**Background**

A builder of loading cells for small machine shops needs a small six-axis industrial arm. It moves parts between lathes, mills and pallets. The builder sells about 300 cells a year, with arms on floors, walls and ceilings. Many customers are far from any service point, so joint parts that wear out must be ordinary stock sizes.

**Goals**

- Payload 6 kg at a nominal reach of 900 mm, from the base axis to the wrist centre.
- The payload's centre lies up to 50 mm ahead of the tool face and 30 mm off its axis. Hard stops raise its load to 180 N, three times gravity.
- At least 150°/s on the three main axes and 280°/s on the three wrist axes.
- The base turns through at least 300° in all.
- The tool follows a programmed path within 0.5 mm.
- With the power off, the arm holds its pose and keeps count of its position.

**Constraints**

- It works at any mounting angle, from 0 to 55 °C, in coolant mist and dust.
- It swings between machine guards, so no link may be wider than 300 mm, covers included.
- It weighs at most 50 kg, for two people with a hoist.
- No cable or hose runs outside the moving links. The gripper needs two 4 mm air lines at 6 bar and eight 24 V cores, brought out near the wrist.
- The cell's mounting plate has four M10 anchors on a 154 mm square. Grippers fit ISO 9409-1-50-7-M6.
- The existing cabinet runs on 220 V and has six servo drives and a two-channel stop circuit. Its motor lead ends in a rectangular size 16 B plug.
- The price aim is 8,000 US dollars an arm, without the cabinet.

---

## What 6 kg asks of each axis

The links are 68 mm from base axis to shoulder, 428 mm to the elbow, then 402 mm forward with a 35 mm offset. Reach is 68 + 428 + √(402² + 35²) = 899.5 mm. The tool face lies 89 mm beyond the wrist centre, so the payload's centre is up to √(139² + 30²) = 142 mm from it.

The worst case for J1 is a wall, where it lifts the whole arm. For J2 it is full stretch: 6 × 9.81 × 0.97 = 57 N·m of payload, plus about 83 N·m for the links. In the "hard stop" column, the payload pulls with 180 N and the links with their weight.

| Axis | Holding, N·m | Hard stop, N·m | Rated / peak, N·m | Speed |
|---|---|---|---|---|
| J1, on a wall | 160 | 286 | 178 / 330 | 220°/s |
| J2 | 140 | 258 | 178 / 330 | 180°/s |
| J3 | 49 | 115 | 65 / 155 | 240°/s |
| J4 | 9 | 26 | 19 / 43 | 320°/s |
| J5 | 9 | 26 | 15 / 29 | 320°/s |
| J6 | 1.8 | 5.4 | 5.4 / 18 | 450°/s |

The links' shares are estimates.

## Where the motors go

| Choice | Loses | Wins |
|---|---|---|
| Shoulder drive | Motor in line with the reducer: 72 + 12 + 130 = 214 mm on one side and 127 on the other make 341 mm, over the 300 allowed | Motor crosswise below the joint, with a belt: 254 mm over the covers |
| Shoulder and elbow | One-sided joint: a cup reducer has no bore, so the harness would run outside | Fork: reducer on one side, hollow journal on the other |
| Reducers | Planetary with 5 arc minutes of play: 0.97 m × 0.00145 = 1.4 mm at the payload | Strain-wave, almost without play |
| J6 motor | In the nose: 92 mm more lever gives J5 180 × 0.231 = 42 N·m, over its peak of 29 | In the forearm, with a belt and mitre gears |

## Six belts, six reducers

J1 and J2 each have a 750 W motor, pulleys of 36 and 40 teeth and a 120:1 reducer: 2.39 × 40/36 × 120 × 0.56 = 178 N·m. At 220°/s the J1 motor turns at 36.7 × 120 × 40/36 = 4,890 rpm, under its limit of 5,000. J4 gives 0.48 × 40/36 × 80 × 0.45 = 19 N·m; its hollow shaft's seals cost much of the rest. J5 takes a short reducer, because a longer one doesn't fit between the forearm's prongs. That reducer, not its 100 W motor, limits the joint.

Each motor sits on a steel plate with 3 mm of travel in its slots, which tensions the belt. The spans suit stock belts: T5 of 390, 515 and 590 mm, and AT3 of 252, 300 and 399 mm.

Screw friction carries the torque across the joints. At J1, 16 M5 screws give 16 × 8 kN × 0.15 × 0.050 m = 960 N·m against 330. At J5's output, six M4 screws give 6 × 4 kN × 0.15 × 0.0135 m = 49 N·m against 29.

## Forks that don't fight their bearings

Each reducer has its own crossed-roller bearing. The far side of J2, J3 and J5 adds a ball bearing on a journal. The journal's pilot has 0.2 mm of play in the cheek, so it finds its place on the bearing before it is screwed down. A wave spring takes up the bearing's play.

A pilot centres each reducer and a pin clocks it. A round pin beside a pilot would leave almost no room for error in their distance. Diamond pins give 0.07 mm each way along the radius. Only the long pin at J6 is round; it passes the nose in a clearance hole.

The J2 input shaft turns at 30 × 120 = 3,600 rpm, so its Ø25 seal land runs at 4.7 m/s. J3's Ø20 land reaches 4.2 m/s. Above 4 m/s the seal standard asks for 55 HRC, so both lands must be induction-hardened to at least 55 HRC, then ground; the hardening isn't in the model yet.

## Links for 300 arms a year

A base milled from solid would start as 272 × 184 × 272 mm, or 37 kg of aluminium, most of it cut away. Welded steel with the same walls would weigh nearly three times as much. If a pressure-die tool costs 60,000 dollars, it adds 200 dollars to each arm of the first year, and there are six links. Against 8,000 dollars, sand casting wins. It asks for 1.1° of draft, 2 mm of stock on milled faces, and openings that carry the cores; the covers close most of these.

| Pieces | Material | Process |
|---|---|---|
| Base, turret, upper arm, elbow housing, forearm, wrist body | A356 | cored sand casting, milled |
| Side covers, elbow lid, tool outlet | A356 | sand casting, foot or rim faced |
| Motor plates | steel S235 | laser-cut, tapped |
| Connector panel, battery lid, brackets, zero plate | steel DC01 | laser-cut, some bent |
| Bottom plate | aluminium 5052-H32 | laser-cut |
| Pulleys | aluminium 6061-T6 | turned, hobbed |
| Input caps, nose | aluminium 6061-T6 | turned, drilled |
| Input and gear shafts | 42CrMo4 | turned, seal lands to be hardened, seats ground |
| Journals, spacers, tool flange | steel C45 | turned |
| Guide tubes | acetal | turned |
| Gaskets, J2 stop pads | NBR | laser-cut |
| J1 stop pads | TPU | moulded |
| J3 stop blocks | aluminium 6061-T6 | laser-cut |
| Battery board | FR4 | circuit board |

Walls are 6 mm in base and turret, 5 mm in upper arm and elbow, and 4.5 mm in the forearm. Both seats of a fork are finished in one clamping, which keeps them in line.

Motors, reducers, belts, bearings, seals, mitre gears and connectors are bought.

## One harness through four joints

The main bundle, Ø26, rises through a Ø31 tube in J1. It loops under the shoulder cover, passes the J2 journal, climbs inside the beam and passes J3 in the same way. The wrist's leads and air lines plug in behind the elbow lid, so they can be renewed alone. They fill J4's tube almost completely: 14.6 mm in a bore of 15. For that reason they run as loose, greased cores.

Each link from base to forearm has a cable tie, and leads leave the bundle only behind it, so no plug feels a joint. Two air unions and an eight-pin socket stand on top of the forearm. A lithium cell behind the rear panel keeps the encoders counting.

## Building it and opening it again

1. Bolt the J1 reducer under the turret, lower both onto the base, and screw up from inside. Fit the J1 motor and belt.
2. Slide the upper arm between the cheeks. Insert the J2 reducer, bolt its output from the far side, and close that side with the journal. Fit the J2 motor and belt.
3. Join forearm and elbow at J4 on the bench, while a straight driver still reaches the screws. Then hang them in the J3 fork, and fit the J3 and J4 motors and belts.
4. Fit the wrist with its motors and belts, then the harness and panel. Zero the axes with a gauge in the slots on both links, and close the covers.

The side covers open onto the J2, J3, J5 and J6 belts. The J1 belt surrounds the harness, so a new one must pass over the rear panel's connector inserts. That is the price of inside cables.

## Check against the brief

- **Payload and 180 N:** 6 kg is met by the drives on every axis, on the estimated link masses; only J1 on a wall isn't shown at 55 °C. As a steady load, 180 N stays under every peak; J5 has the least reserve, 26 against 29 N·m. In a hard stop the links' own inertia adds to that: at three times their weight, J2 would need 175 + 3 × 83 = 424 N·m against 330. So the stop isn't shown; its load on each axis and the links' strength and stiffness have to be worked out, then tested. An axis over its peak needs a larger reducer.
- **Reach:** 899.5 mm against a nominal 900, short by 0.5 mm.
- **Speed:** met; the slowest main axis does 180°/s against 150 and the slowest wrist axis 320°/s against 280.
- **Base turn:** met, 340° against 300°.
- **Path within 0.5 mm:** to be tested, once the flex of reducers, belts and links is worked out.
- **Power off:** each motor has a brake, and a cell backs up the encoders. Holding on a wall is to be tested; J1's brake must give 160 / (120 × 40/36) = 1.2 N·m.
- **Any mounting angle:** not shown on a wall, where J1 is rated at 178 N·m against an estimated 160. That margin is thin: what its enclosed motor loses at 55 °C has to be worked out, then tested. If it is over a tenth, J1 needs a larger motor.
- **0 to 55 °C, mist and dust:** gaskets, O-rings and lip seals are in place; to be tested.
- **Width:** met, 254 mm against 300.
- **Mass:** 38 kg estimated, to be weighed.
- **Inside cables, air and signals:** met, with two 4 mm lines and eight cores; their life in J4's twist is to be tested.
- **Stock sizes for wearing joint parts:** met for belts, ball bearings and shaft seals; a crossed-roller bearing comes only with its reducer. For reducers and mitre gears, stocked types that fit are still to be named.
- **Anchors, tool face, cabinet plug:** met in size: Ø11 holes on 154 mm, seven M6 on a 50 mm circle, and 16 B. Whether the plug's contacts and the drives match is to be asked of the buyer.
- **Price:** not costed; the parts list must be priced before release. Sand castings, stock belts and shared motors, plates and covers serve it.

One weak spot I don't accept: the end stops are meant to bear peak torque and a slow overrun, which is still to be calculated, but not a crash at full speed and load, and a drive fault can run past the cabinet's limits and throw the arm at someone. At J1 the payload alone then moves at 4 m/s and brings ½ × 6 × 4² = 48 J. Over the 2 mm that the stop pad gives at most, that is 24 kN, against 330 / 0.1 = 3.3 kN from peak torque. Before release, the stops of J1 to J3 and the castings behind them must be made to hold that crash, and be tested in it. This need is missed: each axis's energy with its links and motor, the travel that takes it up and the load on the castings have to be worked out. The model still has the stops and castings that don't hold it.

Weak spots still open:

- The J4 stop pin is shut in once the elbow is closed; the buyer has yet to say if that will do.
- Hand-tool access to the inner screws is still to be tried; any out of reach need an opening.

design.py (build123d, millimetres) builds the pieces and their assembly, and ends with product, the parts list, where each made piece names the folder of its shop programs. Its other words: bodies: what moves as one, the first standing still; joins: how the copies of a body hold; joints: a tree, each at 0 in the pose drawn; couples: gears, screws, belts and cables; cables: drawn only; order: each copy with the way it comes from, and how far; show: about six seconds of the product at work; stands: false if it is held, hung or bolted down; mounted: what a wall, door or bench holds; yearly: how many are made in a year; spec: the ratings, loads, sizes and flows of such a product; drives: what moves each axis; tools: tool points with their payload. Part 1 of 4:

FILE: design.py
"""Six-axis industrial arm: 900 mm reach, 6 kg payload. Each link is drawn with +X forward and +Y on its belt side."""
import math
from collections import defaultdict, namedtuple
from functools import cache, partial

from build123d import *


# ---------------------------------------------------------------- axes
J2_X, J2_Z = 68, 490
UPPER_ARM, ELBOW_OFFSET, FOREARM, FLANGE_X = 428, 35, 402, 89
LEAN = 28.3
BELT_SIDE, CABLE_SIDE = SIDES = (1, -1)

# ---------------------------------------------------------------- foundry and shop
DRAFT, STOCK, CORE_PRINT = 1.1, 2, 20
EDGE, LEAD_IN = 0.4, 0.5  # chamfers on turned edges and at the mouths of seats
SLIP, PLAY, FLOAT = 0.03, 0.1, 0.2  # play of a pilot or shaft, of a wide flange, and of a journal, which finds its place on its bearing
TIGHT, SEATED, DRIVEN = 0.09, 0.006, 0.01  # interference of a belt flange, of a ball bearing's inner ring (ground k5; its outer ring slides in H7), and of a dowel
SPRING_GAP = 1.5  # room for a wave spring behind a floating bearing
RING_GROOVE, RING_SET = 1.35, 0.78  # width and depth of an O-ring's groove in a face, as shares of its cord
GASKET, GASKET_SET = 1, 0.85  # as cut, and squeezed
THREAD = {3: 0.5, 4: 0.7, 5: 0.8, 6: 1, 8: 1.25, 10: 1.5}
CLEAR = {3: 3.4, 4: 4.5, 5: 5.5, 6: 6.6, 8: 9, 10: 11}
HEAD = {3: 5.5, 4: 7, 5: 8.5, 6: 10, 8: 13, 10: 16}
HEX_KEY = {3: 2.5, 4: 3, 5: 4, 6: 5, 8: 6, 10: 8}
CAPTIVE_WASHER = {4: (9, 0.8), 5: (10, 1), 6: (12, 1.6)}  # ISO 10673 type N: diameter and thickness
DOWEL_L = {3: 8, 5: 10}  # of the diamond pins, by diameter; half stands in each piece
DOWEL_ROOM = 0.5  # past each end of the dowel in the J5 reducer's output
DIAMOND_LAND, DIAMOND_FLANK = 0.2, 30  # a diamond pin's head: the width of its two lands, as a share of its diameter, and the angle at which its flanks leave them
MARK_W, MARK_DEPTH = 3, 1.5  # an axis is at its reference angle when a gauge drops into the slots on both of its links

# ---------------------------------------------------------------- base
COLUMN_R, COLUMN_TOP, BASE_WALL = 86, 252, 6
BOX_REAR, BOX_TOP = -182, 245
FOOT, FOOT_H, FOOT_PAD, UNDERSIDE = 180, 23, 44, 4
ANCHOR_PITCH, ANCHOR_D, ANCHOR_SEAT, DOWEL_D = 154, 11, 18, 6
LIFT_PAD_Z, LIFT_PAD_Y, LIFT_PAD_W, LIFT_PITCH = 209, 92, 27, 88
RECESS_X, RECESS_TOP, RECESS_Y, RECESS_RISE, RECESS_RUN = -118, 114, 48, 32, 11
STOP_X, STOP_TOP, STOP_Y, PAD_T, PAD_SINK = -92, 272, 4.5, 5, 2
DECK_TOP, DECK_UNDER, DECK_BORE, WELL_R = 216, 207, 84, 79.5  # seat of the J1 reducer
J1_MOTOR_X, J1_MOTOR_Z = -100, 160
PANEL_W, PANEL_H, PANEL_Z, PANEL_RIM, PANEL_T = 168, 234, 124, 11, 2
SHEET, THIN_SHEET = 2, 1.5  # battery lid; bottom plate, zero plate and brackets
BASE_TIE_Z, EARTH_BOSS_X = 104, 59
ZERO_X, ZERO_Z, ZERO_LOW, ZERO_TIP, ZERO_TOP, ZERO_HALF = 86, 241, 221, 103, 254, 13

# ---------------------------------------------------------------- turret
TURRET_BOTTOM, TURRET_FLOOR, TURRET_WALL = 254, 268, 6
TURRET_TOP = 398
TURRET_SLOPE = 434  # x + z on the 45 degree face under the shoulder
TURRET_BACK_Y, TURRET_BACK_Z = 56, 277
J1_SEAT = 258
LUG_X, LUG_Y, LUG_Z = 106, 5.5, 258
CHEEK_IN, CHEEK_OUT = 60, 102
CHEEK = [(J2_X, J2_Z, 81), (1, 336, 61), (645, 56, -640)]  # circles that the outline wraps; a negative radius is hollow
CHEEK_SCREWS = [(104, 556), (1, 524), (-31, 422), (-53, 324), (19, 283.5), (80.5, 369), (132, 450)]
J2_PAD_X, J2_PAD = 64, (20, 36, 5)
J2_REAR_PAD_X = -64
J2_SPAN, J2_PULL, J2_MOTOR_Y = 162.5, -66.8, 82  # the belt's span and slope
J2_MOTOR = (J2_X - J2_SPAN * math.cos(math.radians(J2_PULL)), J2_Z + J2_SPAN * math.sin(math.radians(J2_PULL)))
TURRET_RUN = (0, -76, 285), (20, -98, 385)  # the harness under the shoulder cover

# ---------------------------------------------------------------- upper arm
ARM_Y, ARM_WALL = 58, 5
BEAM = [(0, 0, 81), (-38, 207, 58)]
FORK_IN, FORK_OUT, FORK_SPAN, FORK_BEND, CROTCH = 55, 86, 222.5, 12, 106
FORK = [(0, 0, 63), (104, -286, -240), (191, -30, 30), (FORK_SPAN, 0, 61), (191, 30, 30), (104, 286, -240)]  # from J3 back along the fork
FORK_SCREWS = [(-58.5, 0), (FORK_SPAN + 56.5, 0), *((u, s * v) for s in SIDES for u, v in ((0, 58.5), (66, 44.5), (138, 43.5), (205, 56)))]
J2_MARK_R, J2_MARK_ANGLE = 104, 9.5
J3_SPAN, J3_MOTOR_Y = 225, 76
FORK_RUN = (-45, -77, 206), (0, -94, UPPER_ARM)  # the harness under the elbow cover
J3_STOPPED = 46  # a stop block meets its face in a cheek at this angle from the fork's middle

# ---------------------------------------------------------------- elbow
ELBOW_REAR, ELBOW_FRONT, ELBOW_BOTTOM, ELBOW_TOP, ELBOW_Y, ELBOW_WALL = -54, 95, -70, 85, 53, 5
ELBOW_CHEEK_TOP, CROWN_Y, CROWN_R = 77, 49, 27
ELBOW_PADS, ELBOW_PAD_TOP = ((7, 44), (65, ELBOW_FRONT)), 91
ELBOW_GROOVE, J3_MARK_R = (86, 12), 71
J4_MARK_X, J4_MARK_Z, J4_MARK_Y = 104, (-26, -17.5), 7  # the lugs over and under the neck
J3_STOPS, J3_STOP_R, J3_STOP = (14, 50), 74, (21, 8, 12)  # angles from the forearm, radius, size
J3_STOP_SUNK, J3_STOP_SEAT, J3_STOP_CORNER = 6, 9, 1.7  # its pocket, its screw's seat, its corners
J4_PIN_R, J4_PIN_D, J4_PIN_L, J4_PIN_IN, J4_TRAVEL = 44.5, 5, 20, 14, 173  # a pin in the neck runs in a groove of the elbow
BRACKET_X, BRACKET_SCREWS = -14, [(s * 36, 53) for s in SIDES]  # the wrist's harness plugs in here; places are (y, z)
BRACKET_SOCKETS, BRACKET_UNIONS = [(-15.5, 67), (17.5, 67)], [(s * 22, 50) for s in SIDES]
LID_W, LID_H, LID_Z, LID_DEPTH = 102, 146, 5, 17
LID_SCREWS = [(s * 46.5, z) for s in SIDES for z in (-48, 0, 48)]
J4_SEAT, J4_WALL, J4_BORE, J4_MOTOR_X, J4_MOTOR_Z = 112, 78, 44, 54, -34

# ---------------------------------------------------------------- forearm and wrist
NECK_X, NECK_END, NECK_R, FORE_X, FORE_WALL = 97, 143, 49, 192, 4.5
PRONG_IN, PRONG_OUT, PRONG_ROOT, PRONG_R = 36, 52, 337, 41
FORE = [(FORE_X + 5, -44, 5), (262, 250, 300), (FOREARM, 0, PRONG_R), (262, -250, 300), (FORE_X + 5, 44, 5)]
FORE_SCREWS = [(FOREARM + 36.5, 0), *((x, s * z) for s in SIDES for x, z in ((FORE_X + 5, 42), (290, 44), (370, 38.5)))]
J5_MOTOR_X, J6_MOTOR_X, FORE_TIE_X = 306, 256.5, 206
NECK_MARK_X, J6_MARK_X, J6_MARK_ANGLE = 114, 40, 45
OUTLET_X, OUTLET_Z, OUTLET_L, OUTLET_W, OUTLET_H, OUTLET_SLOPE = 244, 52, 60, 36, 20, 27
WRIST_Y = PRONG_IN - 2  # room between two cast faces
WRIST_R, NOSE_X, NOSE_D, NOSE_L, NOSE_BAND = 39, 49, 63, 19, 3
NOSE_PILOT, NOSE_DOWEL_R, NOSE_DOWEL_L = 40, 27, 28
NOSE_SEAT, NOSE_RELIEF = 6, 0.5  # the pilot ends short of its seat's floor, so that only the nose's flange bears
TOOL_PCD, TOOL_RECESS, TOOL_RECESS_DEPTH, TOOL_T = 50, 31.5, 6, 11  # ISO 9409-1-50-7-M6
TOOL_SINK, TOOL_DOWEL_PCD = 4.2, 25  # its own screws lie under the floor of the recess, with dowel holes between them
MITRE_TURN = 9  # half a tooth
MITRE_MODULE, MITRE_TEETH, MITRE_FACE, MITRE_BACK, MITRE_BORE = 1.25, 20, 5.5, 23, 8

# ---------------------------------------------------------------- covers
Cover = namedtuple("Cover", "depth bevel wall rim screw seat")
SHOULDER_COVER = Cover(24, 19, 3.5, TURRET_WALL, 4, 4)
ELBOW_COVER = Cover(24.5, 13, 3.5, ARM_WALL, 3, 4)
FOREARM_COVER = Cover(14.5, 11, 3.5, FORE_WALL, 3, 3)
ELBOW_LID = Cover(LID_DEPTH, 12, 3.5, 8, 3, 4)

# ---------------------------------------------------------------- drives, in the usual sizes of their classes; every span takes a stock belt
# A plug's towers (x, y, length, width) enter only its own socket; a power plug has one to a pole, and the brake's pair stands apart.
Plug = namedtuple("Plug", "name long wide high deep towers rating grams")
ENCODER_PLUG = Plug("Encoder plug", 12, 10, 5, 3, [(0.5, 0, 8, 7), (-4, 0, 2, 2)], "7 poles, shielded, 30 V 1 A", 2)
SMALL_PLUG = Plug("Motor plug", 18, 12, 5, 5, [(x, s * 2.1, 3.2, 3.2) for x in (-5.6, -1.4, 5.6) for s in SIDES], "3 poles, earth and brake pair, 300 V 6 A", 4)
LARGE_PLUG = Plug("Large motor plug", 24, 16, 8, 7, [(x, s * 3.1, 4.8, 4.8) for x in (-8.3, -2.1, 8.3) for s in SIDES], "3 poles, earth and brake pair, 600 V 15 A", 9)
WRIST_POWER = Plug("Wrist power plug", 30, 12, 8, 5, [(x, s * 2.1, 3.2, 3.2) for x in (-12, -7.8, -3.6, 0.6, 7.8, 12) for s in SIDES], "12 poles, 300 V 6 A", 7)
WRIST_SIGNAL = Plug("Wrist signal plug", 26, 10, 8, 5, [(0, 0, 23, 5), (-6, 3, 2, 2)], "22 poles, shielded, 30 V 2 A", 5)

Motor = namedtuple("Motor", "name frame length flange pilot pcd screw screws shaft shaft_l plate pulley_at plug")
MOTOR_750 = Motor("Motor 750 W", 80, 130, 10, 70, 90, 6, 4, 19, 35, 6, 8, LARGE_PLUG)
MOTOR_400 = Motor("Motor 400 W", 60, 118, 7, 50, 70, 5, 4, 14, 30, 5, 8, LARGE_PLUG)
MOTOR_100 = Motor("Motor 100 W", 40, 92, 6, 30, 46, 4, 2, 8, 20, 4, 5, SMALL_PLUG)
MOTOR_150 = MOTOR_100._replace(name="Motor 150 W", length=104)
ENCODER_L, ENCODER_D, PLUG_BACK = 32, 48, 28  # the encoder's length; its diameter, and its plugs' backs from the axis, at the most

Key = namedtuple("Key", "width length sunk")
KEYS = {12: Key(4, 8, 2.5), 14: Key(5, 18, 3), 15: Key(5, 10, 3), 19: Key(6, 22, 3.5), 45: Key(4, 22, 2.5)}  # DIN 6885 A, by shaft; the hollow one takes a small key
KEY_FROM, KEY_ROOM = 2, 0.3  # from a hub's end to its key, and over the key's back

Pulley = namedtuple("Pulley", "name pitch teeth width bore nose hub hub_l rim screw screw_l")
PULLEY_19 = Pulley("Pulley T5 36T", 5, 36, 17, 19, 28, 36, 8, 1.5, 4, 6)
PULLEY_45 = Pulley("Hollow pulley T5 40T", 5, 40, 17, 45, 52, 56, 8, 1.5, 4, 6)
PULLEY_14 = Pulley("Pulley T5 28T", 5, 28, 11, 14, 22, 30, 7, 1.5, 4, 6)
PULLEY_8 = Pulley("Pulley AT3 36T", 3, 36, 7, 8, 10.4, 18, 6, 1, 3, 5)
PULLEY_25 = Pulley("Hollow pulley AT3 40T", 3, 40, 7, 25, 28, 32, 6, 1, 3, 4)
# The pulleys on the input shafts have no hub, so that the belt runs close to the outer bearing; cup and sink are the recesses for its boss and for the washer.
InputPulley = namedtuple("InputPulley", "name pitch teeth width bore cup sink")
J2_PULLEY, J3_PULLEY = InputPulley("Pulley T5 40T", 5, 40, 16, 15, 5, 0), InputPulley("Input pulley T5 28T", 5, 28, 11, 12, 0, 2)
Groove = namedtuple("Groove", "cord depth module backlash")  # by belt pitch: the cord's height over the tips, the groove's depth, and the hob that cuts it
GROOVES = {5: Groove(0.42, 1.95, 1.5, 0.35), 3: Groove(0.2, 1.1, 0.9, 1)}  # at the mouth and at the belt tooth's tip, T5 is 3 and 1.9 wide, AT3 2.6 and 1.6
BELT_TOOTH = {5: (2.65, 1.8, 1.2), 3: (2.5, 1.5, 1.1)}  # ISO 17396 T5 and AT3: root, tip, height
FLAT = 0.6  # depth of a shaft's flat

Hat = namedtuple("Hat", "name od flange pcd body length body_pcd screw shaft bore end dowel")
J1_UNIT = Hat("J1 reducer", 142, 15, 132, 110, 42, 100, 5, 45, 36, 90, 5)
J4_UNIT = Hat("J4 reducer", 80, 8, 74, 60, 24, 54, 3, 25, 19, 53, 3)
HAT_SCREWS, HAT_BODY_SCREWS = 12, 16

Cup = namedtuple("Cup", "name od flange pcd screw screws pilot length boss out_pcd out_screw out_screws seat web dowel out_ring")  # out_ring: the O-ring round the output's bore
J2_UNIT = Cup("J2 reducer", 138, 12, 125, 6, 12, 113, 38, 80, 62, 10, 8, 72, 9, 5, (24, 1.5))
J3_UNIT = Cup("J3 reducer", 107, 10, 96, 5, 10, 86, 33, 58, 42, 8, 8, 69, 6, 5, (24, 1.5))
J5_UNIT = Cup("J5 reducer", 63, 5, 56.5, 3, 8, 50, 16.5, 36, 27, 4, 6, 41, 6, 3, (14, 1))
J6_UNIT = Cup("J6 reducer", NOSE_D, 9, 56, 3, 8, 48, 15, 31, 23, 4, 6, NOSE_X + NOSE_L, 4, 3, (14, 1))
SPIGOT = 2  # how deep an output boss sits in its link

Bearing = namedtuple("Bearing", "name bore od width")
B688, B6902, B6804 = Bearing("688", 8, 16, 5), Bearing("6902", 15, 28, 7), Bearing("6804", 20, 32, 7)
Spring = namedtuple("Spring", "strip waves")  # the wave spring that preloads a journal's bearing
Journal = namedtuple("Journal", "bearing spring flange thick pcd screw screws bore cable_way")  # the harness leaves between two screws, at this angle
J2_JOURNAL = Journal(Bearing("6814", 70, 90, 10), Spring(0.8, 6), 118, 5, 106, 5, 6, 60, 245.5)
J3_JOURNAL = Journal(Bearing("6810", 50, 65, 7), Spring(0.6, 5), 90, 4, 79, 4, 6, 42, 258)
J5_JOURNAL = Journal(Bearing("6806", 30, 42, 7), Spring(0.4, 4), 60, 5, 52, 3, 4, 14, 0)
Guide = namedtuple("Guide", "journal height hole bundle")  # a bracket and its grommet hold the harness beside a joint
GUIDES = {"J2": Guide(J2_JOURNAL, 22, 28, 23.5), "J3": Guide(J3_JOURNAL, 18.2, 25, 21)}
End = namedtuple("End", "name shaft screw length washer thick standard")  # a shaft's end, and the screw and washer that clamp a wave generator or a pulley on it
J2_END, J3_END = End("Large washer M6", 18, 6, 12, 22, 2, "ISO 7094"), End("Large washer M5", 13, 5, 10, 18, 2, "ISO 7094")
J6_END, J3_PULLEY_END = End("Large washer M3", 7, 3, 6, 9, 0.8, "ISO 7093"), End("Pulley washer M5", J3_PULLEY.bore, 5, 10, 15, 1.2, "ISO 7093")
SHORT, SHIM, SEAL_W = 0.5, 1, 4  # the shaft ends this far inside what it clamps; a shim ring; a lip seal
Cap = namedtuple("Cap", "thick pilot bearing o_ring end pulley pulley_end collar land top")  # collar: what touches an inner ring; land: where the seal runs; top: of the boss
J2_CAP = Cap(6, 90, B6804, (100, 2), J2_END, J2_PULLEY, J3_END._replace(shaft=J2_PULLEY.bore), 22, 25, 33)
J3_CAP = Cap(5, 67, B6902, (75, 2), J3_END, J3_PULLEY, J3_PULLEY_END, 18, 20, 23.5)
CAP_BEARING, CAP_WALL = 4, 4  # where an input cap's inner bearing begins, and the wall of its boss
CAP_SEAL = CAP_BEARING - 1 - SEAL_W  # where its lip seal begins
GEAR_BEARINGS = (MITRE_BACK + SHIM, J5_UNIT.seat + J5_JOURNAL.thick)  # the outer faces of a mitre gear's two bearings, from the cones' apex
Tie = namedtuple("Tie", "name radius reach thick deep")  # the bundle's radius, and the cast arm that it is tied to
BASE_TIE, TURRET_TIE, ARM_TIE = Tie("Base cable tie", 13, COLUMN_R - 3, 6, 18), Tie("Turret cable tie", 13, 56, 6, 12), Tie("Arm cable tie", 12, 52, 6, 12)
ELBOW_TIE, BRACKET_TIE, FORE_TIE = Tie("Elbow cable tie", 10.5, 22, 6, 8), Tie("Bracket cable tie", 7.5, 0, 0, 0), Tie("Forearm cable tie", 7.5, NECK_R - 3, 4.5, 10)
TONGUE, TIE_W = 4, 4.8  # the tongue at that arm's end is this thick and twice as wide; the cable tie's width

# slots of each motor plate, from the motor's axis; the way that they point, and their screws
Plate = namedtuple("Plate", "name motor slots angle screw")
J1_PLATE = Plate("J1 motor plate", MOTOR_750, [(x, s * 54) for x in (-58, -38) for s in SIDES], 0, 6)
J2_PLATE = Plate("J2 motor plate", MOTOR_750, [(-49, 0), (49, 0), (-18, -50), (22, -50)], J2_PULL, 5)
J3_PLATE = Plate("J3 motor plate", MOTOR_400, [(x, s * 38.5) for x in (-15, 15) for s in SIDES], 0, 4)
J4_PLATE = Plate("J4 motor plate", MOTOR_150, [(17, 27.5), (-9, 27.5)], 0, 5)
WRIST_PLATE = Plate("Wrist motor plate", MOTOR_100, [(x, s * 28) for x in (-13, 13) for s in SIDES], 0, 4)
TENSION = 3  # travel in the slots


# ================================================================ places, outlines and features
def side(s, y, x=0, z=0):
    """A place on side s of a link, looking outward."""
    return Pos(x, s * y, z) * Rot(-90 * s, 0, 0)


def ahead(x, y=0, z=0):
    return Location(Plane((x, y, z), x_dir=(0, 0, 1), z_dir=(1, 0, 0)))


def behind(x, y=0, z=0):
    return Location(Plane((x, y, z), x_dir=(0, 0, 1), z_dir=(-1, 0, 0)))


def below(z, x=0, y=0):
    return Pos(x, y, z) * Rot(180, 0, 0)


def up(z):
    return Pos(0, 0, z)


def ring(place, pcd, count, start=None):
    start = 180 / count if start is None else start
    return [place * Rot(0, 0, start + k * 360 / count) * Pos(pcd / 2, 0) for k in range(count)]


def spots(place, points):
    return [place * Pos(*p) for p in points]


def outline(circles, inset=0.0):
    """The face inside a band that is wrapped anticlockwise round circles (x, y, r)."""
    circles, runs = [(x, y, r - inset) for x, y, r in circles], []
    for (x0, y0, r0), (x1, y1, r1) in zip(circles, circles[1:] + circles[:1]):
        runs.append(math.atan2(y1 - y0, x1 - x0) - math.acos((r0 - r1) / math.hypot(x1 - x0, y1 - y0)))
    point = lambda c, a: Vector(c[0] + c[2] * math.cos(a), c[1] + c[2] * math.sin(a))
    edges = []
    for k, c in enumerate(circles):
        a, b = runs[k - 1], runs[k]
        turn = (b - a) % math.tau if c[2] > 0 else -((a - b) % math.tau)
        edges.append(Edge.make_three_point_arc(point(c, a), point(c, a + turn / 2), point(c, b)))
        edges.append(Edge.make_line(point(c, b), point(circles[(k + 1) % len(circles)], b)))
    return Face(Wire(edges))


def oblong(x0, x1, y0, y1, r):
    """The corner circles of a rounded rectangle."""
    return [(x0 + r, y0 + r, r), (x1 - r, y0 + r, r), (x1 - r, y1 - r, r), (x0 + r, y1 - r, r)]


def rounded(points, r):
    """A polygon with its corners rounded."""
    face = Face(Wire.make_polygon(points))
    return face.fillet_2d(r, face.vertices())


def drafted(face, half, edge=0):
    """A side outline drawn out to both sides of the parting, with draft and rounded outer edges."""
    with BuildPart() as body:
        extrude(Plane.XZ * face, half, both=True, taper=DRAFT)
        if edge:
            fillet([e for e in body.edges() if abs(abs(e.center().Y) - half) < 0.01], edge)
    return body.part


def rim(half):
    """The inset at the parting that gives an outline its size this far from it."""
    return -half * math.tan(math.radians(DRAFT))


def slab(face, y0, y1, edge=0):
    """A side outline drawn straight from y0 to y1, its edges rounded."""
    solid = Solid.extrude(Pos(0, y0) * (Plane.XZ * face), (0, y1 - y0, 0))
    return solid.fillet(edge, [e for e in solid.edges() if e.bounding_box().size.Y < 0.01]) if edge else solid


def rod(place, d, length):
    """A cylinder that stands on a place; a negative length goes into it."""
    return place * up(min(length, 0)) * Solid.make_cylinder(d / 2, abs(length))


def cone(place, d0, d1, length):
    return place * Solid.make_cone(d0 / 2, d1 / 2, length)


def along(run, share, toward):
    """A place on a straight run of the harness: Z along it, X forward or backward."""
    start, z = Vector(run[0]), (Vector(run[1]) - Vector(run[0])).normalized()
    return Location(Plane(start + (Vector(run[1]) - start) * share, x_dir=Vector(0, 1, 0).cross(z) * toward, z_dir=z))


def block(x0, x1, y0, y1, z0, z1):
    return Pos(x0, y0, z0) * Solid.make_box(x1 - x0, y1 - y0, z1 - z0)


def both(solid):
    return [solid, solid.mirror(Plane.XZ)]


def take(*solids):
    add(list(solids), mode=Mode.SUBTRACT)


# The machined features below cut the piece that is being built, and note their sizes for its program.
Feature = namedtuple("Feature", "kind places d depth region")
FEATURES = []


def noted(kind, places, d=0, depth=0, region=None):
    FEATURES.append(Feature(kind, places if isinstance(places, list) else [places], d, depth, region))
    return FEATURES[-1].places


def faced(place, stock=STOCK + 3):
    """All that stands above a plane is milled away."""
    noted("face", place, depth=stock)
    take(rod(place, 1200, stock))


def pocket(place, region, stock):
    """A milled floor: what stands up to stock above it, within the region, is removed."""
    take(*(p * Solid.extrude(region, (0, 0, stock)) for p in noted("pocket", place, depth=stock, region=region)))


def bored(places, d, depth, seat=False):
    """A milled round recess; a seat is finished to H7 and has a lead-in."""
    places = noted("seat" if seat else "round", places, d, depth)
    take(*(rod(p, d, -depth) for p in places))
    if seat:
        take(*(cone(p * up(-LEAD_IN), d, d + 2 * LEAD_IN, LEAD_IN) for p in places))


def back_faced(places, d, through, stock=STOCK + 1):
    """The far side of a wall is faced through its bore."""
    take(*(rod(p, d, -stock) for p in noted("back", places, d, stock, through)))


def slot(length, width):
    return outline([(s * (length - width) / 2, 0, width / 2) for s in SIDES])


def marked(places, length):
    """A slot for the zeroing gauge, along the X of a place on the surface."""
    pocket([p * up(-MARK_DEPTH) for p in places], slot(length, MARK_W), MARK_DEPTH + 1)


def drill_shape(d, depth):
    """A drilled hole with its 140 degree point."""
    point = d / 2 * math.tan(math.radians(20))
    return Solid.revolve(Face(Wire.make_polygon([(0, 0, 0), (d / 2, 0, 0), (d / 2, 0, -depth), (0, 0, -depth - point)])), 360, Axis.Z)


def drilled(places, d, depth, kind="drill"):
    take(*(p * drill_shape(d, depth) for p in noted(kind, places, d, depth)))


def tapped(places, d, depth, kind="tap"):
    hole = drill_shape(tap_drill(d), depth + 2 * THREAD[d]).fuse(rod(Pos(), d, -depth))
    take(*(p * hole for p in noted(kind, places, d, depth)))


def doweled(places, d, through=0):
    """Reamed for half of a dowel, or through a wall."""
    drilled(places, d, through + 2 if through else DOWEL_L[d] / 2 + 1, "ream")


def deep_bosses(places, across, d, depth):
    """Cast bosses far inside a housing: spot-faced with a long flat drill, and tapped."""
    take(*(rod(p, across, STOCK + 0.5) for p in noted("spot", places, across)))
    tapped(places, d, depth, "deep tap")


def tap_drill(d):
    return round(d - THREAD[d] + 0.01, 1)


def stepped(start, steps, way, edge):
    """The points (r, z) along steps (diameter, where it ends), with the outer edges chamfered unless a step is marked sharp."""
    points = []
    for k, (d, end, *sharp) in enumerate(steps):
        begin = steps[k - 1][1] if k else start
        before = way * (d - steps[k - 1][0]) / 2 if k else edge
        after = way * (d - steps[k + 1][0]) / 2 if k + 1 < len(steps) else edge
        a, b = (0 if sharp or not d or v <= 0 else v if v < edge + 0.5 else edge for v in (before, after))  # a small step is all chamfer
        points += [(d / 2 - way * a, begin), (d / 2, begin + max(a, edge))] if a else [(d / 2, begin)]
        points += [(d / 2, end - max(b, edge)), (d / 2 - way * b, end)] if b else [(d / 2, end)]
    return [p for k, p in enumerate(points) if not k or math.dist(p, points[k - 1]) > 1e-6]


def revolved(outer, inner):
    """A body of revolution about Z, from the points (r, z) of its outer and inner profile."""
    noted("turn", Pos(), region=(outer, inner))
    revolve(Plane.XZ * Face(Wire.make_polygon(outer + inner[::-1])), Axis.Z)


def turned(start, outside, inside=(), edge=EDGE):
    """The same from its outer and inner steps."""
    revolved(stepped(start, outside, 1, edge), stepped(start, inside or [(0, outside[-1][1])], -1, edge))


def cut_from_sheet(face, thickness):
    noted("sheet", Pos(), depth=thickness, region=face)
    extrude(face, thickness, dir=(0, 0, 1))


def cast(skin, rooms=()):
    """The raw casting: its skin less its cores."""
    noted("cast", Pos(), region=(skin, rooms))
    add(skin)
    if rooms:
        take(*rooms)


# ================================================================ hole patterns that two pieces share
J1_MOTOR_AT = Pos(J1_MOTOR_X, 0, J1_MOTOR_Z)
J2_MOTOR_AT = side(BELT_SIDE, J2_MOTOR_Y, *J2_MOTOR)
FORK_AT = up(UPPER_ARM) * Rot(0, 90 + FORK_BEND, 0)  # X runs from J3 down the fork
J3_MOTOR_AT = FORK_AT * side(BELT_SIDE, J3_MOTOR_Y, J3_SPAN)
J4_MOTOR_AT = ahead(J4_MOTOR_X, 0, J4_MOTOR_Z)
J5_MOTOR_AT, J6_MOTOR_AT = side(BELT_SIDE, J5_UNIT.seat, J5_MOTOR_X), side(CABLE_SIDE, J5_UNIT.seat, J6_MOTOR_X)
PANEL_AT = behind(BOX_REAR, 0, PANEL_Z)  # X is up
PANEL_SCREWS = [(x, s * (PANEL_W - PANEL_RIM) / 2) for x in (-105, -35, 35, 105) for s in SIDES] + [(s * (PANEL_H - PANEL_RIM) / 2, 0) for s in SIDES]
BOTTOM_SCREWS = [(77, 0), *((x, s * y) for s in SIDES for x, y in ((0, 77), (-98, 41), (-150, 77)))]
STOP_SCREWS = [(STOP_X - 7, 264), (STOP_X - 16, 264)]
J2_PADS_AT = [Pos(J2_PAD_X, 0, TURRET_SLOPE - J2_PAD_X) * Rot(0, 45, 0) * up(-1), Pos(J2_REAR_PAD_X, 0, TURRET_TOP - 1)]
BASE_TIE_AT, FORE_TIE_AT = up(BASE_TIE_Z), behind(FORE_TIE_X) * Rot(0, 0, 180)  # Z along the harness, X toward the wall
TURRET_TIE_AT, ARM_TIE_AT = along(TURRET_RUN, 0.38, 1), along(FORK_RUN, 0.22, 1)
ELBOW_TIE_AT, BRACKET_TIE_AT = Pos(44, -28, 26) * Rot(0, 0, -90), ahead(BRACKET_X - 10, 0, ELBOW_OFFSET)
EARTH_BOSS_AT = below(BASE_TIE_Z + 6, EARTH_BOSS_X)
TURRET_EARTH_AT, ARM_EARTH_AT = side(CABLE_SIDE, 94, 42, 328), side(CABLE_SIDE, FORK_OUT, 0, 260)
ELBOW_EARTH_AT, FORE_EARTH_AT = behind(-42, -35, 18), side(CABLE_SIDE, 24, 220, -26)
J4_PIN_AT = behind(NECK_X, 0, -J4_PIN_R)
ZERO_SCREWS = [(0, -7), (0, 7)]
LID_AT = behind(ELBOW_REAR, 0, LID_Z) * Rot(0, 0, 90)  # X is across
OUTLET_SCREWS = [(-OUTLET_L / 2 + 12, s * 13.5) for s in SIDES] + [(OUTLET_L / 2 - 5, s * 13.5) for s in SIDES]


def plate_holes(plate, place):
    """The mouths of the holes under a motor plate's slots."""
    if plate in (J1_PLATE, J4_PLATE):
        return [p * up(plate.motor.plate) * Rot(180, 0, 0) for p in spots(place, plate.slots)]
    return spots(place, plate.slots)


def dowel_at(place, pcd):
    """Midway between two screws of a ring."""
    return place * Pos(pcd / 2, 0)


def output_dowel(place, unit):
    return dowel_at(place, unit.boss - 9)


def pad_outline(size, play=0.0, corner=3.2):
    return outline(oblong(-size[0] / 2, size[0] / 2, -size[1] / 2, size[1] / 2, corner), -play)


def earth_boss(place, root=(0, 0)):
    """For a link's bonding lugs, with a web from the wall at root."""
    return place * up(STOCK) * Solid.extrude(outline([(0, 0, 5.5), (*root, 3)]) if any(root) else Face(Wire.make_circle(5.5)), (0, 0, -12))


def earth_thread(place):
    bored(place * up(STOCK + 0.5), 13, STOCK + 0.5)
    tapped(place, 5, 12)


def tie_arm(place, tie):
    """Cast from the wall to the harness, with a tongue for its cable tie."""
    return [place * block(tie.radius, tie.reach, -tie.thick / 2, tie.thick / 2, 6, 6 + tie.deep), place * block(tie.radius, tie.radius + TONGUE, -TONGUE, TONGUE, -6, 6 + tie.deep)]


def stop_places(s):
    """The pockets of the J3 stop blocks on one side of the elbow."""
    return [Rot(0, -a, 0) * side(s, ELBOW_Y - J3_STOP_SUNK, J3_STOP_R) * Rot(0, 0, 90) for a in J3_STOPS]


# ================================================================ what the three fork joints share
def cheek_seats(unit, journal, x, z, inner):
    """The outer link of a fork joint: the reducer's seat on the belt side, the journal's on the cable side."""
    for s, flange, pilot, bolted, turn in ((BELT_SIDE, unit.od, unit.pilot, unit, 0), (CABLE_SIDE, journal.flange, journal.bearing.od + 2, journal, journal.cable_way)):
        seat, wall = side(s, unit.seat, x, z), unit.seat - inner
        bored(seat * up(STOCK + 1), flange + 1, STOCK + 1)
        bored(seat, pilot, wall + 1, seat=True)
        tapped(ring(seat * Rot(0, 0, turn), bolted.pcd, bolted.screws), bolted.screw, wall + 2 * THREAD[bolted.screw])
    doweled(dowel_at(side(BELT_SIDE, unit.seat, x, z), unit.pcd), unit.dowel, (unit.seat - inner) * (unit is J5_UNIT))


def cheek_cores(unit, journal, x, z, inner):
    return [rod(side(s, inner - 1, x, z), d - 2 * STOCK - 1, unit.seat + STOCK + 2 - inner) for s, d in ((BELT_SIDE, unit.pilot), (CABLE_SIDE, journal.bearing.od + 2))]


def hub_solids(unit, journal, half, wall):
    """Inside the inner link of a fork joint: the cup and web round the reducer, and the bearing's boss."""
    under = unit.seat - unit.length - unit.web
    return [rod(side(BELT_SIDE, under + 1), unit.pilot + 2 * wall + 2, half - under - 1), rod(side(BELT_SIDE, under - STOCK), screw_seat(unit, journal) - 2, STOCK + 2),
            rod(side(CABLE_SIDE, half), journal.bearing.od + 2 * wall + 3, -journal.bearing.width - 4)]


def screw_seat(unit, journal):
    """The diameter that is milled on the web, under the heads of the reducer's output screws."""
    return min(unit.out_pcd + HEAD[unit.out_screw] + 3, journal.bearing.od - 4)


def hub_cores(unit, journal, half):
    floor, through = unit.seat - unit.length + SPIGOT + STOCK, journal.bearing.od - 2 * STOCK - 5
    return [cone(side(BELT_SIDE, floor), unit.pilot - 2, unit.pilot - 5, half + CORE_PRINT - floor),
            cone(side(CABLE_SIDE, half - journal.bearing.width - 6), through, through - 2, journal.bearing.width + 6 + CORE_PRINT)]


def hub_seats(unit, journal, half):
    out, b = unit.seat - unit.length, journal.bearing
    bored(side(BELT_SIDE, half + 0.5), unit.pilot + 2, half + 0.5 - out - SPIGOT)
    bored(side(BELT_SIDE, out + SPIGOT), unit.boss, SPIGOT, seat=True)
    drilled(ring(side(BELT_SIDE, out), unit.out_pcd, unit.out_screws), CLEAR[unit.out_screw], unit.web + STOCK + 1)
    pin_at = output_dowel(side(BELT_SIDE, out), unit)
    if unit is J5_UNIT:  # its dowel is driven into the link; the hole is blind, which keeps it from the mitre gears
        drilled(pin_at, unit.dowel - DRIVEN, DOWEL_L[unit.dowel] / 2 + DOWEL_ROOM, "ream")
    else:
        doweled(pin_at, unit.dowel, (unit.web + STOCK) * (unit is J3_UNIT))
    bored(side(CABLE_SIDE, half + 0.5), b.od - 4, b.width + 6)
    bored(side(CABLE_SIDE, half), b.od, b.width + 0.5 + SPRING_GAP, seat=True)
    bored(side(CABLE_SIDE, unit.web + STOCK + 1 - out), screw_seat(unit, journal), STOCK + 1)


def trays(circles, wall, floor, top, screws, screw, unit, journal, x=0, z=0):
    """The cores of the rooms under a pair of side covers, with their prints; the screws' bosses and the joint's seats stay metal."""
    with BuildPart() as core:
        extrude(Pos(0, floor) * (Plane.XZ * outline(circles, wall + rim(top - floor))), top + CORE_PRINT - floor, dir=(0, 1, 0), taper=DRAFT)
        fillet(core.edges().group_by(Axis.Y)[0], 2)
        take(*(cone(side(1, floor - 1, *p), 2 * screw + 3, 2 * screw + 3.1, top + STOCK + 1 - floor) for p in screws))
    seats = [rod(side(s, floor - 1, x, z), d, unit.seat + STOCK + 1 - floor) for s, d in ((BELT_SIDE, unit.od), (CABLE_SIDE, journal.flange))]
    return [half - seat for half, seat in zip(both(core.part), seats)]


# ================================================================ base
def bottom_outline(grow):
    """The opening under the base, or with grow the plate that closes it."""
    with BuildSketch() as shape:
        Circle(72 + grow)
        add(outline(oblong(-130, 0, -36 - grow, 36 + grow, 2)))
        add(outline(oblong(-175 - grow / 2, -120 + grow, -71 - grow, 71 + grow, 6 + grow / 2)))
    return shape.sketch.face()


def recess(grow):
    """The sloped recess over a rear anchor bolt."""
    deep = COLUMN_R - RECESS_Y
    section = lambda y, k: Wire.make_polygon([(x, y, z) for x, z in ((RECESS_X + k * RECESS_RUN - grow, 0), (0, 0), (0, RECESS_TOP - k * RECESS_RISE + grow * 0.4), (RECESS_X + k * RECESS_RUN - grow, RECESS_TOP - k * RECESS_RISE + grow * 0.4))])
    return Solid.make_loft([section(RECESS_Y - grow, 1), section(COLUMN_R + deep / 4 - grow, -0.25)], ruled=True)


def make_base():
    low, inner, seat = -STOCK + rim(FOOT / 2), COLUMN_R - BASE_WALL, J1_MOTOR_Z + MOTOR_750.plate
    with BuildPart() as skin:
        add(drafted(outline(oblong(BOX_REAR - STOCK + rim(COLUMN_R), 0, 8, BOX_TOP - rim(COLUMN_R), 2.5)), COLUMN_R, 0))
        take(*both(recess(0)))
        add(rod(up(8), 2 * COLUMN_R, 260) & drafted(Face.make_rect(300, 2 * (COLUMN_TOP + STOCK - rim(COLUMN_R))), COLUMN_R + 1))
        add(drafted(outline(oblong(-FOOT / 2 + rim(FOOT / 2), FOOT / 2 + 1.5 - rim(FOOT / 2), low, FOOT_H + 1.5, 2.5)), FOOT / 2))
        add(drafted(outline(oblong(BOX_REAR - STOCK + rim(COLUMN_R), -80, low + UNDERSIDE, FOOT_H + 0.5, 2.5)), COLUMN_R))
        add(drafted(outline([(s * LIFT_PITCH / 2, LIFT_PAD_Z, LIFT_PAD_W / 2) for s in SIDES], rim(LIFT_PAD_Y)), LIFT_PAD_Y + STOCK, 6))
        add(drafted(rounded([(STOP_X - 44, BOX_TOP - 3), (STOP_X, BOX_TOP - 3), (STOP_X, STOP_TOP), (STOP_X - 27, STOP_TOP)], 1.5), STOP_Y + 1.5))
        add(drafted(outline(oblong(ZERO_X - 8, FOOT / 2 + STOCK, ZERO_Z - 9, COLUMN_TOP + 1, 1)), 14))
    with BuildPart() as room:
        with BuildSketch(Plane.XY.offset(14)):
            add(outline([(0, 0, inner), (BOX_REAR + 14, inner - 6, 6), (BOX_REAR + 14, 6 - inner, 6)]))
        extrude(amount=BOX_TOP - BASE_WALL - 14)
        fillet(room.edges().group_by(Axis.Z)[-1], 4)
        take(rod(up(DECK_UNDER - STOCK), 2 * COLUMN_R - 1, 60), *(r - rod(Pos(), 2 * inner - 1, 200) for r in both(recess(BASE_WALL))))
        take(*both(block(BOX_REAR + 16, -130, 46, 90, seat + 3, seat + 12)))
        take(*both(up(seat - STOCK) * Solid.extrude(outline([(J1_MOTOR_X + x, y, 7) for x, y in J1_PLATE.slots if y > 0]), (0, 0, 6))))
        take(*both(slab(outline([(s * LIFT_PITCH / 2, LIFT_PAD_Z, 11) for s in SIDES]), 70, 90)))
        take(*tie_arm(BASE_TIE_AT, BASE_TIE), rod(EARTH_BOSS_AT * up(STOCK), 11, -14))
        add(Solid.extrude(Pos(0, 0, low - 0.5) * bottom_outline(0), (0, 0, 15 - low)))
        add(slab(outline(oblong(BOX_REAR - CORE_PRINT, BOX_REAR + 10, PANEL_Z - PANEL_H / 2 + PANEL_RIM, PANEL_Z + PANEL_H / 2 - PANEL_RIM, 4)), PANEL_RIM - PANEL_W / 2, PANEL_W / 2 - PANEL_RIM))
        add(rod(up(DECK_UNDER - STOCK - 1), DECK_BORE - 2 * STOCK - 1, 30))
        add(rod(up(DECK_TOP - 2), 2 * WELL_R, COLUMN_TOP + CORE_PRINT + 6 - DECK_TOP) - cone(up(DECK_TOP - 2), J1_UNIT.body + 12, J1_UNIT.body + 8, SPIGOT + STOCK + 2))
    with BuildPart() as base:
        cast(skin.part, [room.part])
        # underside: four pads, anchor and dowel holes, the threads of bottom plate, motor plate and earth lug
        faced(below(0))
        with BuildSketch(mode=Mode.PRIVATE) as relief:
            add(outline(oblong(BOX_REAR - 21, FOOT / 2 + 23, -FOOT / 2 - 23, FOOT / 2 + 23, 10)))
            with GridLocations(FOOT - FOOT_PAD + 4, FOOT - FOOT_PAD + 4, 2, 2):
                RectangleRounded(FOOT_PAD + 4, FOOT_PAD + 4, 2, mode=Mode.SUBTRACT)
            Circle(84)
            Circle(62, mode=Mode.SUBTRACT)
        pocket(below(UNDERSIDE), relief.sketch.face(), UNDERSIDE + 1)
        pocket(below(FOOT_H + 4), outline(oblong(FOOT / 2, FOOT / 2 + 19, -FOOT / 2 - 12, FOOT / 2 + 12, 9.2)), FOOT_H + 4)  # the foot's datum edge
        anchors = [(a * ANCHOR_PITCH / 2, b * ANCHOR_PITCH / 2) for a in SIDES for b in SIDES]
        drilled(spots(below(0), anchors), ANCHOR_D, FOOT_H + 3)
        back_faced(spots(below(FOOT_H - 0.5), anchors), ANCHOR_SEAT, ANCHOR_D, 1)
        drilled(spots(below(0), [(82, s * 56) for s in SIDES]), DOWEL_D, 12, "ream")
        tapped(spots(below(UNDERSIDE), BOTTOM_SCREWS), 3, 8)
        deep_bosses(plate_holes(J1_PLATE, J1_MOTOR_AT), 25, J1_PLATE.screw, 14.5)
        deep_bosses([EARTH_BOSS_AT], 18, 5, BASE_TIE.deep + 2)
        # top: the J1 reducer's seat
        bored(up(COLUMN_TOP + STOCK + 3), 2 * COLUMN_R + 8, STOCK + 3)
        pocket(up(ZERO_Z - 11), outline(oblong(FOOT / 2, FOOT / 2 + 19, -26, 26, 9.2)), 25)
        bored(up(DECK_TOP + SPIGOT + STOCK + 1), J1_UNIT.body + 14, STOCK + 1)
        bored(up(DECK_TOP + SPIGOT), J1_UNIT.body, SPIGOT, seat=True)
        bored(up(DECK_TOP), DECK_BORE, DECK_TOP - DECK_UNDER + STOCK + 1)
        back_faced(up(DECK_UNDER), J1_UNIT.body_pcd + 14, DECK_BORE)
        drilled(ring(up(DECK_TOP), J1_UNIT.body_pcd, HAT_BODY_SCREWS), CLEAR[J1_UNIT.screw], DECK_TOP - DECK_UNDER + 1)
        doweled(dowel_at(up(DECK_TOP), J1_UNIT.body_pcd), J1_UNIT.dowel)
        # rear, front and sides
        faced(PANEL_AT)
        tapped(spots(PANEL_AT, PANEL_SCREWS[:-2]), 4, 8)
        tapped(spots(PANEL_AT, PANEL_SCREWS[-2:]), 4, 10)
        pocket(ahead(ZERO_X, 0, ZERO_Z), outline(oblong(ZERO_LOW - ZERO_Z - 3, 20, -22, 22, 9.5)), 6)
        tapped(spots(ahead(ZERO_X, 0, ZERO_Z), ZERO_SCREWS), 3, 6)
        for s in SIDES:
            faced(side(s, LIFT_PAD_Y))
            tapped([side(s, LIFT_PAD_Y, k * LIFT_PITCH / 2, LIFT_PAD_Z) for k in SIDES], 8, 12)  # for lifting brackets
            pocket(side(s, STOP_Y, STOP_X - 18, 268), outline(oblong(-24, 22, -12, 12, 9.5)), 2.5)
        tapped([side(BELT_SIDE, STOP_Y, *p) for p in STOP_SCREWS], 3, 2 * STOP_Y + 1)
    return base.part

# ================================================================ turret
def make_turret():
    inner, low = COLUMN_R - TURRET_WALL, TURRET_BOTTOM - STOCK + rim(COLUMN_R)
    roof = lambda drop, back: [(back, TURRET_TOP - drop), (TURRET_SLOPE - TURRET_TOP - drop * 0.41, TURRET_TOP - drop), (150 - drop * 1.41, TURRET_SLOPE - 150)]
    with BuildPart() as skin:
        add(rod(up(low - 1), 2 * COLUMN_R, 200) & drafted(Face(Wire.make_polygon([(-100, low), (150, low), *roof(-2.5, -100)[::-1]])), COLUMN_R + 1))
        add(drafted(outline(oblong(-COLUMN_R - 1.5, 0, TURRET_BACK_Z, TURRET_TOP + 2, 9)), TURRET_BACK_Y, 6))
        add(drafted(outline(CHEEK, rim(CHEEK_OUT)), CHEEK_OUT + STOCK))
        add(drafted(rounded([(80, LUG_Z), (LUG_X, LUG_Z), (LUG_X, LUG_Z + 20), (LUG_X - 14, LUG_Z + 33), (80, LUG_Z + 33)], 1.5), LUG_Y))
    gap = drafted(rounded([*roof(0, -105), (175, TURRET_SLOPE - 150), (175, 595), (-105, 595)], 8), CHEEK_IN)
    gap += [p * Solid.extrude(pad_outline(J2_PAD, 0.8), (0, 0, 3)) for p in J2_PADS_AT]
    with BuildPart() as room:
        add(rod(up(TURRET_FLOOR), 2 * inner, 200) & slab(Face(Wire.make_polygon([(-100, low), (150, low), *roof(TURRET_WALL, -100)[::-1]])), -90, 90))
        add(slab(outline(oblong(-inner, 0, TURRET_BACK_Z + 7, TURRET_TOP - TURRET_WALL, 5)), TURRET_WALL - TURRET_BACK_Y, TURRET_BACK_Y - TURRET_WALL))
        add(trays(CHEEK, TURRET_WALL, CHEEK_IN + TURRET_WALL, CHEEK_OUT, CHEEK_SCREWS, SHOULDER_COVER.screw, J2_UNIT, J2_JOURNAL, J2_X, J2_Z))
        add(slab(outline(oblong(J2_MOTOR[0] - 42, J2_MOTOR[0] + 42, J2_MOTOR[1] - 43, J2_MOTOR[1] + 43, 14)), -70, 70))
        take(*(rod(p * up(STOCK), 13, -26) for p in plate_holes(J2_PLATE, J2_MOTOR_AT)))
        add(slab(outline([(-39, 343, 13), (-20, 343, 20)]), -70, -40))  # a window for the J2 motor's leads
        take(*tie_arm(TURRET_TIE_AT, TURRET_TIE), earth_boss(TURRET_EARTH_AT))
        add(cheek_cores(J2_UNIT, J2_JOURNAL, J2_X, J2_Z, CHEEK_IN))
    with BuildPart() as turret:
        cast(skin.part, [room.part, gap])
        faced(below(TURRET_BOTTOM))
        bored(below(TURRET_BOTTOM), J1_UNIT.od, J1_SEAT - TURRET_BOTTOM, seat=True)
        tube_seat(below(J1_SEAT), J1_UNIT, TURRET_FLOOR - J1_SEAT + 1)
        tapped(ring(below(J1_SEAT), J1_UNIT.pcd, HAT_SCREWS), J1_UNIT.screw, 12.5)
        doweled(dowel_at(below(J1_SEAT), J1_UNIT.pcd), J1_UNIT.dowel)
        for s in SIDES:
            faced(side(s, CHEEK_OUT))
            tapped([side(s, CHEEK_OUT, *p) for p in CHEEK_SCREWS], SHOULDER_COVER.screw, 9)
        cheek_seats(J2_UNIT, J2_JOURNAL, J2_X, J2_Z, CHEEK_IN)
        bored([p * up(STOCK + 1) for p in plate_holes(J2_PLATE, J2_MOTOR_AT)], 14, STOCK + 1)
        tapped(plate_holes(J2_PLATE, J2_MOTOR_AT), J2_PLATE.screw, 12)
        earth_thread(TURRET_EARTH_AT)
        marked([below(LUG_Z, LUG_X - 4)], 14)  # J1, over the zero plate's pointer
        marked([Pos(J2_X, s * (CHEEK_IN + 6), J2_Z + CHEEK[0][2] + 0.5) * Rot(0, 0, 90) for s in SIDES], 18)  # J2
    return turret.part


def tube_seat(place, unit, wall):
    """The bore of a cable guide tube, and the recess in which the reducer traps its collar."""
    bored(place, unit.bore + 6, 2)
    bored(place * up(-2), unit.bore - 1, wall - 2, seat=True)


# ================================================================ upper arm
def make_upper_arm():
    boss_r = FORK[3][2]
    with BuildPart() as skin:
        beam = drafted(outline(BEAM, rim(ARM_Y)), ARM_Y, 3)
        add(beam)
        add(FORK_AT * drafted(outline(FORK, rim(FORK_OUT)), FORK_OUT + STOCK))
        cove = Wire([Edge.make_three_point_arc((boss_r + 12, ARM_Y - 0.5, 0), (boss_r + 3.2, ARM_Y + 3.2, 0), (boss_r - 0.5, ARM_Y + 12, 0)),
                     *Wire.make_polygon([(boss_r - 0.5, ARM_Y + 12), (boss_r - 0.5, ARM_Y - 4), (boss_r + 12, ARM_Y - 4), (boss_r + 12, ARM_Y - 0.5)], close=False).edges()])
        add(both(FORK_AT * Pos(FORK_SPAN, 0) * Solid.revolve(Face(cove), 360, Axis.Y) & drafted(outline(BEAM, 2.5), FORK_OUT)))
        add(drafted(outline(oblong(-14, 14, -BEAM[0][2] - 4, -70, 2)), 10))  # the casting's gate, milled off afterwards
    gap = FORK_AT * drafted(rounded([(-85, -85), (CROTCH + 36, -85), (CROTCH, -34), (CROTCH, 34), (CROTCH + 36, 85), (-85, 85)], 4), FORK_IN)
    # Each cheek has a recess at both flanks, whose end meets a J3 stop block square, and is thicker behind it
    stopped, face, over = [(s, FORK_AT * Rot(0, s * J3_STOPPED, 0) * Pos(J3_STOP_R, 0)) for s in SIDES], J3_STOP[0] / 2, ELBOW_Y - J3_STOP_SUNK + J3_STOP[2] + 1.5
    stop_recesses = lambda wall: [half for s, p in stopped for half in both(p * slab(outline(oblong(-6 - wall, 12, *sorted((s * (face + wall), -s * face)), 1)), FORK_IN - 1, over + wall))]
    gap += stop_recesses(0)
    beyond_crotch = slab(rounded([(CROTCH + 42, -85), (400, -85), (400, 85), (CROTCH + 42, 85), (CROTCH + 6, 32), (CROTCH + 6, -32)], 8), -FORK_OUT, FORK_OUT)
    with BuildPart() as room:
        add(drafted(outline(BEAM, ARM_WALL + rim(ARM_Y)), ARM_Y - ARM_WALL, 4))
        take(*hub_solids(J2_UNIT, J2_JOURNAL, ARM_Y - 1, ARM_WALL))
        take(*both(slab(Face(Wire.make_polygon([(-11, 45), (-7, 45), (-26, 150), (-30, 150)])), ARM_Y - ARM_WALL - 8, ARM_Y)))  # ribs
        add(FORK_AT * (slab(outline(FORK, ARM_WALL + 1), -FORK_IN - 8, FORK_IN + 8) & beyond_crotch))
        add(FORK_AT * (drafted(outline(FORK, ARM_WALL + rim(FORK_OUT)), FORK_IN - 2) & beyond_crotch))
        add([FORK_AT * core for core in trays(FORK, ARM_WALL, FORK_IN + ARM_WALL + 1, FORK_OUT, FORK_SCREWS, ELBOW_COVER.screw, J3_UNIT, J3_JOURNAL)])
        for p in plate_holes(J3_PLATE, J3_MOTOR_AT):
            outward = math.copysign(1, (J3_MOTOR_AT.inverse() * p).position.Y)
            take(p * up(STOCK) * Solid.extrude(outline([(0, 0, 6), (0, outward * 14, 6)]), (0, 0, -14)))
        add(cheek_cores(J3_UNIT, J3_JOURNAL, 0, UPPER_ARM, FORK_IN))
        add(hub_cores(J2_UNIT, J2_JOURNAL, ARM_Y))
        take(*stop_recesses(ARM_WALL - 1), *tie_arm(ARM_TIE_AT, ARM_TIE), earth_boss(ARM_EARTH_AT))
    with BuildPart() as arm:
        cast(skin.part, [room.part, gap])
        for s in SIDES:
            faced(side(s, FORK_OUT))
            tapped([FORK_AT * side(s, FORK_OUT, *p) for p in FORK_SCREWS], ELBOW_COVER.screw, 7)
        hub_seats(J2_UNIT, J2_JOURNAL, ARM_Y)
        cheek_seats(J3_UNIT, J3_JOURNAL, 0, UPPER_ARM, FORK_IN)
        pocket(J3_MOTOR_AT, outline(oblong(-27, 27, -48, 48, 9.5)), STOCK + 1)
        tapped(plate_holes(J3_PLATE, J3_MOTOR_AT), J3_PLATE.screw, 14)
        pocket(side(BELT_SIDE, -12, 0, -BEAM[0][2] - 11.5), outline(oblong(-28, 28, -10, 10, 9.5)), 24)
        tapped(ARM_EARTH_AT, 5, 12)
        for s in SIDES:
            marked([Rot(0, -90 - J2_MARK_ANGLE, 0) * side(s, ARM_Y, J2_MARK_R)], 11)  # J2
        for p in noted("slit", ahead(0, 0, UPPER_ARM + FORK[0][2] + 0.5 - MARK_DEPTH), FORK_IN + 8, MARK_W, 40):  # J3, sawn into the tops of both cheeks
            take(p * up(-MARK_W / 2) * Solid.extrude(outline([(20, s * (FORK_IN + 8), 20) for s in SIDES]), (0, 0, MARK_W)))
    return arm.part


# ================================================================ elbow housing
def make_elbow():
    rear, front = ELBOW_REAR - STOCK - 1, ELBOW_FRONT + STOCK + 1
    shape = lambda top: [(rear + 8, ELBOW_BOTTOM + 8, 8), (ELBOW_FRONT - 36, ELBOW_BOTTOM + 35, 35), (ELBOW_FRONT - 23, top - 22, 22), (rear + 8, top - 8, 8)]
    axis = Pos(0, 0, ELBOW_OFFSET)
    crown = lambda wall: ahead(-80) * Solid.extrude(outline([(-90, -70, 10), *((ELBOW_TOP + 2.5 - CROWN_R, s * (CROWN_R - CROWN_Y), CROWN_R) for s in SIDES), (-90, 70, 10)], wall), (0, 0, 200))
    with BuildPart() as skin:
        add(drafted(outline(oblong(rear + 0.2, ELBOW_FRONT - 1.2, 0, ELBOW_TOP, 5)), CROWN_Y + 1))
        add(drafted(outline(oblong(rear - 0.3, rear + 14, LID_Z - LID_H / 2 - 1, LID_Z + LID_H / 2 + 1, 1)), LID_W / 2 + 0.5))
        add(crown(0), mode=Mode.INTERSECT)
        add(drafted(outline(shape(ELBOW_CHEEK_TOP)), ELBOW_Y, 5))
        add(rod(axis * ahead(front), 2 * NECK_R + 1.5, -24) & drafted(Face.make_rect(2 * front - 1, 400), 60))
        add([drafted(outline(oblong(ELBOW_FRONT - 4, J4_MARK_X, *z, 1)), J4_MARK_Y) for z in (J4_MARK_Z, (ELBOW_TOP - 3, ELBOW_PAD_TOP + 1))])
        add([drafted(outline(oblong(*pad, ELBOW_TOP - 12, ELBOW_PAD_TOP + 1.5, 1.5)), 17) for pad in ELBOW_PADS])
    with BuildPart() as room:
        add(slab(outline(shape(ELBOW_TOP), ELBOW_WALL + 0.5), ELBOW_WALL - ELBOW_Y, ELBOW_Y - ELBOW_WALL, 2) & crown(ELBOW_WALL))
        take(block(rear - 5, ELBOW_REAR + 10, -60, 60, -80, 90))
        add(LID_AT * up(-12) * Solid.extrude(outline(oblong(-42, 42, -67, 67, 10)), (0, 0, 12 + CORE_PRINT)))
        take(*hub_solids(J3_UNIT, J3_JOURNAL, ELBOW_Y - 1, ELBOW_WALL), rod(axis * ahead(J4_WALL - STOCK), 76, 30), rod(axis * ahead(ELBOW_FRONT - 9), 2 * NECK_R + 4, 9))
        take(*(block(J4_MOTOR_X + MOTOR_150.plate + 3, 100, -50, -y, J4_MOTOR_Z + z - 3, J4_MOTOR_Z + z + 3) for z, y in J4_PLATE.slots))
        take(*(rod(p * up(STOCK), 10, -40) for p in plate_holes(J4_PLATE, J4_MOTOR_AT)))
        for p in stop_places(BELT_SIDE) + stop_places(CABLE_SIDE):
            take(p * up(3) * Solid.extrude(pad_outline(J3_STOP, 4), (0, 0, -7)), rod(p, 9, -12))
        take(*(block(x0 + 6, x1 - 6, -15, 15, ELBOW_TOP - 8, 90) for x0, x1 in ELBOW_PADS), *tie_arm(ELBOW_TIE_AT, ELBOW_TIE), earth_boss(ELBOW_EARTH_AT, (0, -14)))
        for y, z in BRACKET_SCREWS:
            take(rod(behind(BRACKET_X - STOCK, y, z), 8.5, -4), behind(BRACKET_X + 1, y, z) * Solid.extrude(outline([(0, 0, 4.5), (-6, y / 2, 14)]), (0, 0, -9)))
        add(rod(axis * ahead(J4_WALL - STOCK - 1), J4_BORE - 2 * STOCK - 1, front + CORE_PRINT - J4_WALL))
        add(hub_cores(J3_UNIT, J3_JOURNAL, ELBOW_Y))
    with BuildPart() as elbow:
        cast(skin.part, [room.part])
        hub_seats(J3_UNIT, J3_JOURNAL, ELBOW_Y)
        for s in SIDES:
            pocket(stop_places(s), pad_outline(J3_STOP, PLAY, J3_STOP_CORNER), J3_STOP_SUNK + 0.5)
            tapped(stop_places(s), 3, 8.5)
            marked([side(s, ELBOW_Y, *ELBOW_GROOVE), side(s, ELBOW_Y, 0, J3_MARK_R) * Rot(0, 0, 90)], 13)  # the upper one is for J3
        bored(axis * ahead(J4_MARK_X + 5), 2 * NECK_R + 4, J4_MARK_X + 5 - ELBOW_FRONT)
        seat = J4_SEAT - J4_UNIT.length
        with BuildSketch(mode=Mode.PRIVATE) as track:
            SlotArc(Edge.make_circle(J4_PIN_R, start_angle=180 - J4_TRAVEL, end_angle=180 + J4_TRAVEL), J4_PIN_D + 1)
        track_depth = ELBOW_FRONT - NECK_X + J4_PIN_L - J4_PIN_IN + 0.5
        pocket(axis * ahead(ELBOW_FRONT - track_depth), track.sketch.face(), track_depth)
        bored(axis * ahead(ELBOW_FRONT), J4_UNIT.body, ELBOW_FRONT - seat, seat=True)
        bored(axis * ahead(seat), J4_BORE, seat - J4_WALL + STOCK + 1)
        back_faced(axis * ahead(J4_WALL), J4_UNIT.body_pcd + 8, J4_BORE)
        drilled(ring(axis * ahead(seat), J4_UNIT.body_pcd, HAT_BODY_SCREWS), CLEAR[J4_UNIT.screw], seat - J4_WALL + 1)
        doweled(dowel_at(axis * ahead(seat), J4_UNIT.body_pcd), J4_UNIT.dowel)
        faced(LID_AT)
        tapped(spots(LID_AT, LID_SCREWS), ELBOW_LID.screw, 7)
        deep_bosses(plate_holes(J4_PLATE, J4_MOTOR_AT), 14, J4_PLATE.screw, 10)
        faced(up(ELBOW_PAD_TOP))
        tapped([Pos(sum(pad) / 2, s * 9, ELBOW_PAD_TOP) for pad in ELBOW_PADS for s in SIDES], 4, 8)  # for the user's valves
        marked([Pos(J4_MARK_X - 3, 0, ELBOW_PAD_TOP)], 12)  # J4
        deep_bosses([behind(BRACKET_X, *p) for p in BRACKET_SCREWS], 11, 4, 12)
        earth_thread(ELBOW_EARTH_AT)
    return elbow.part
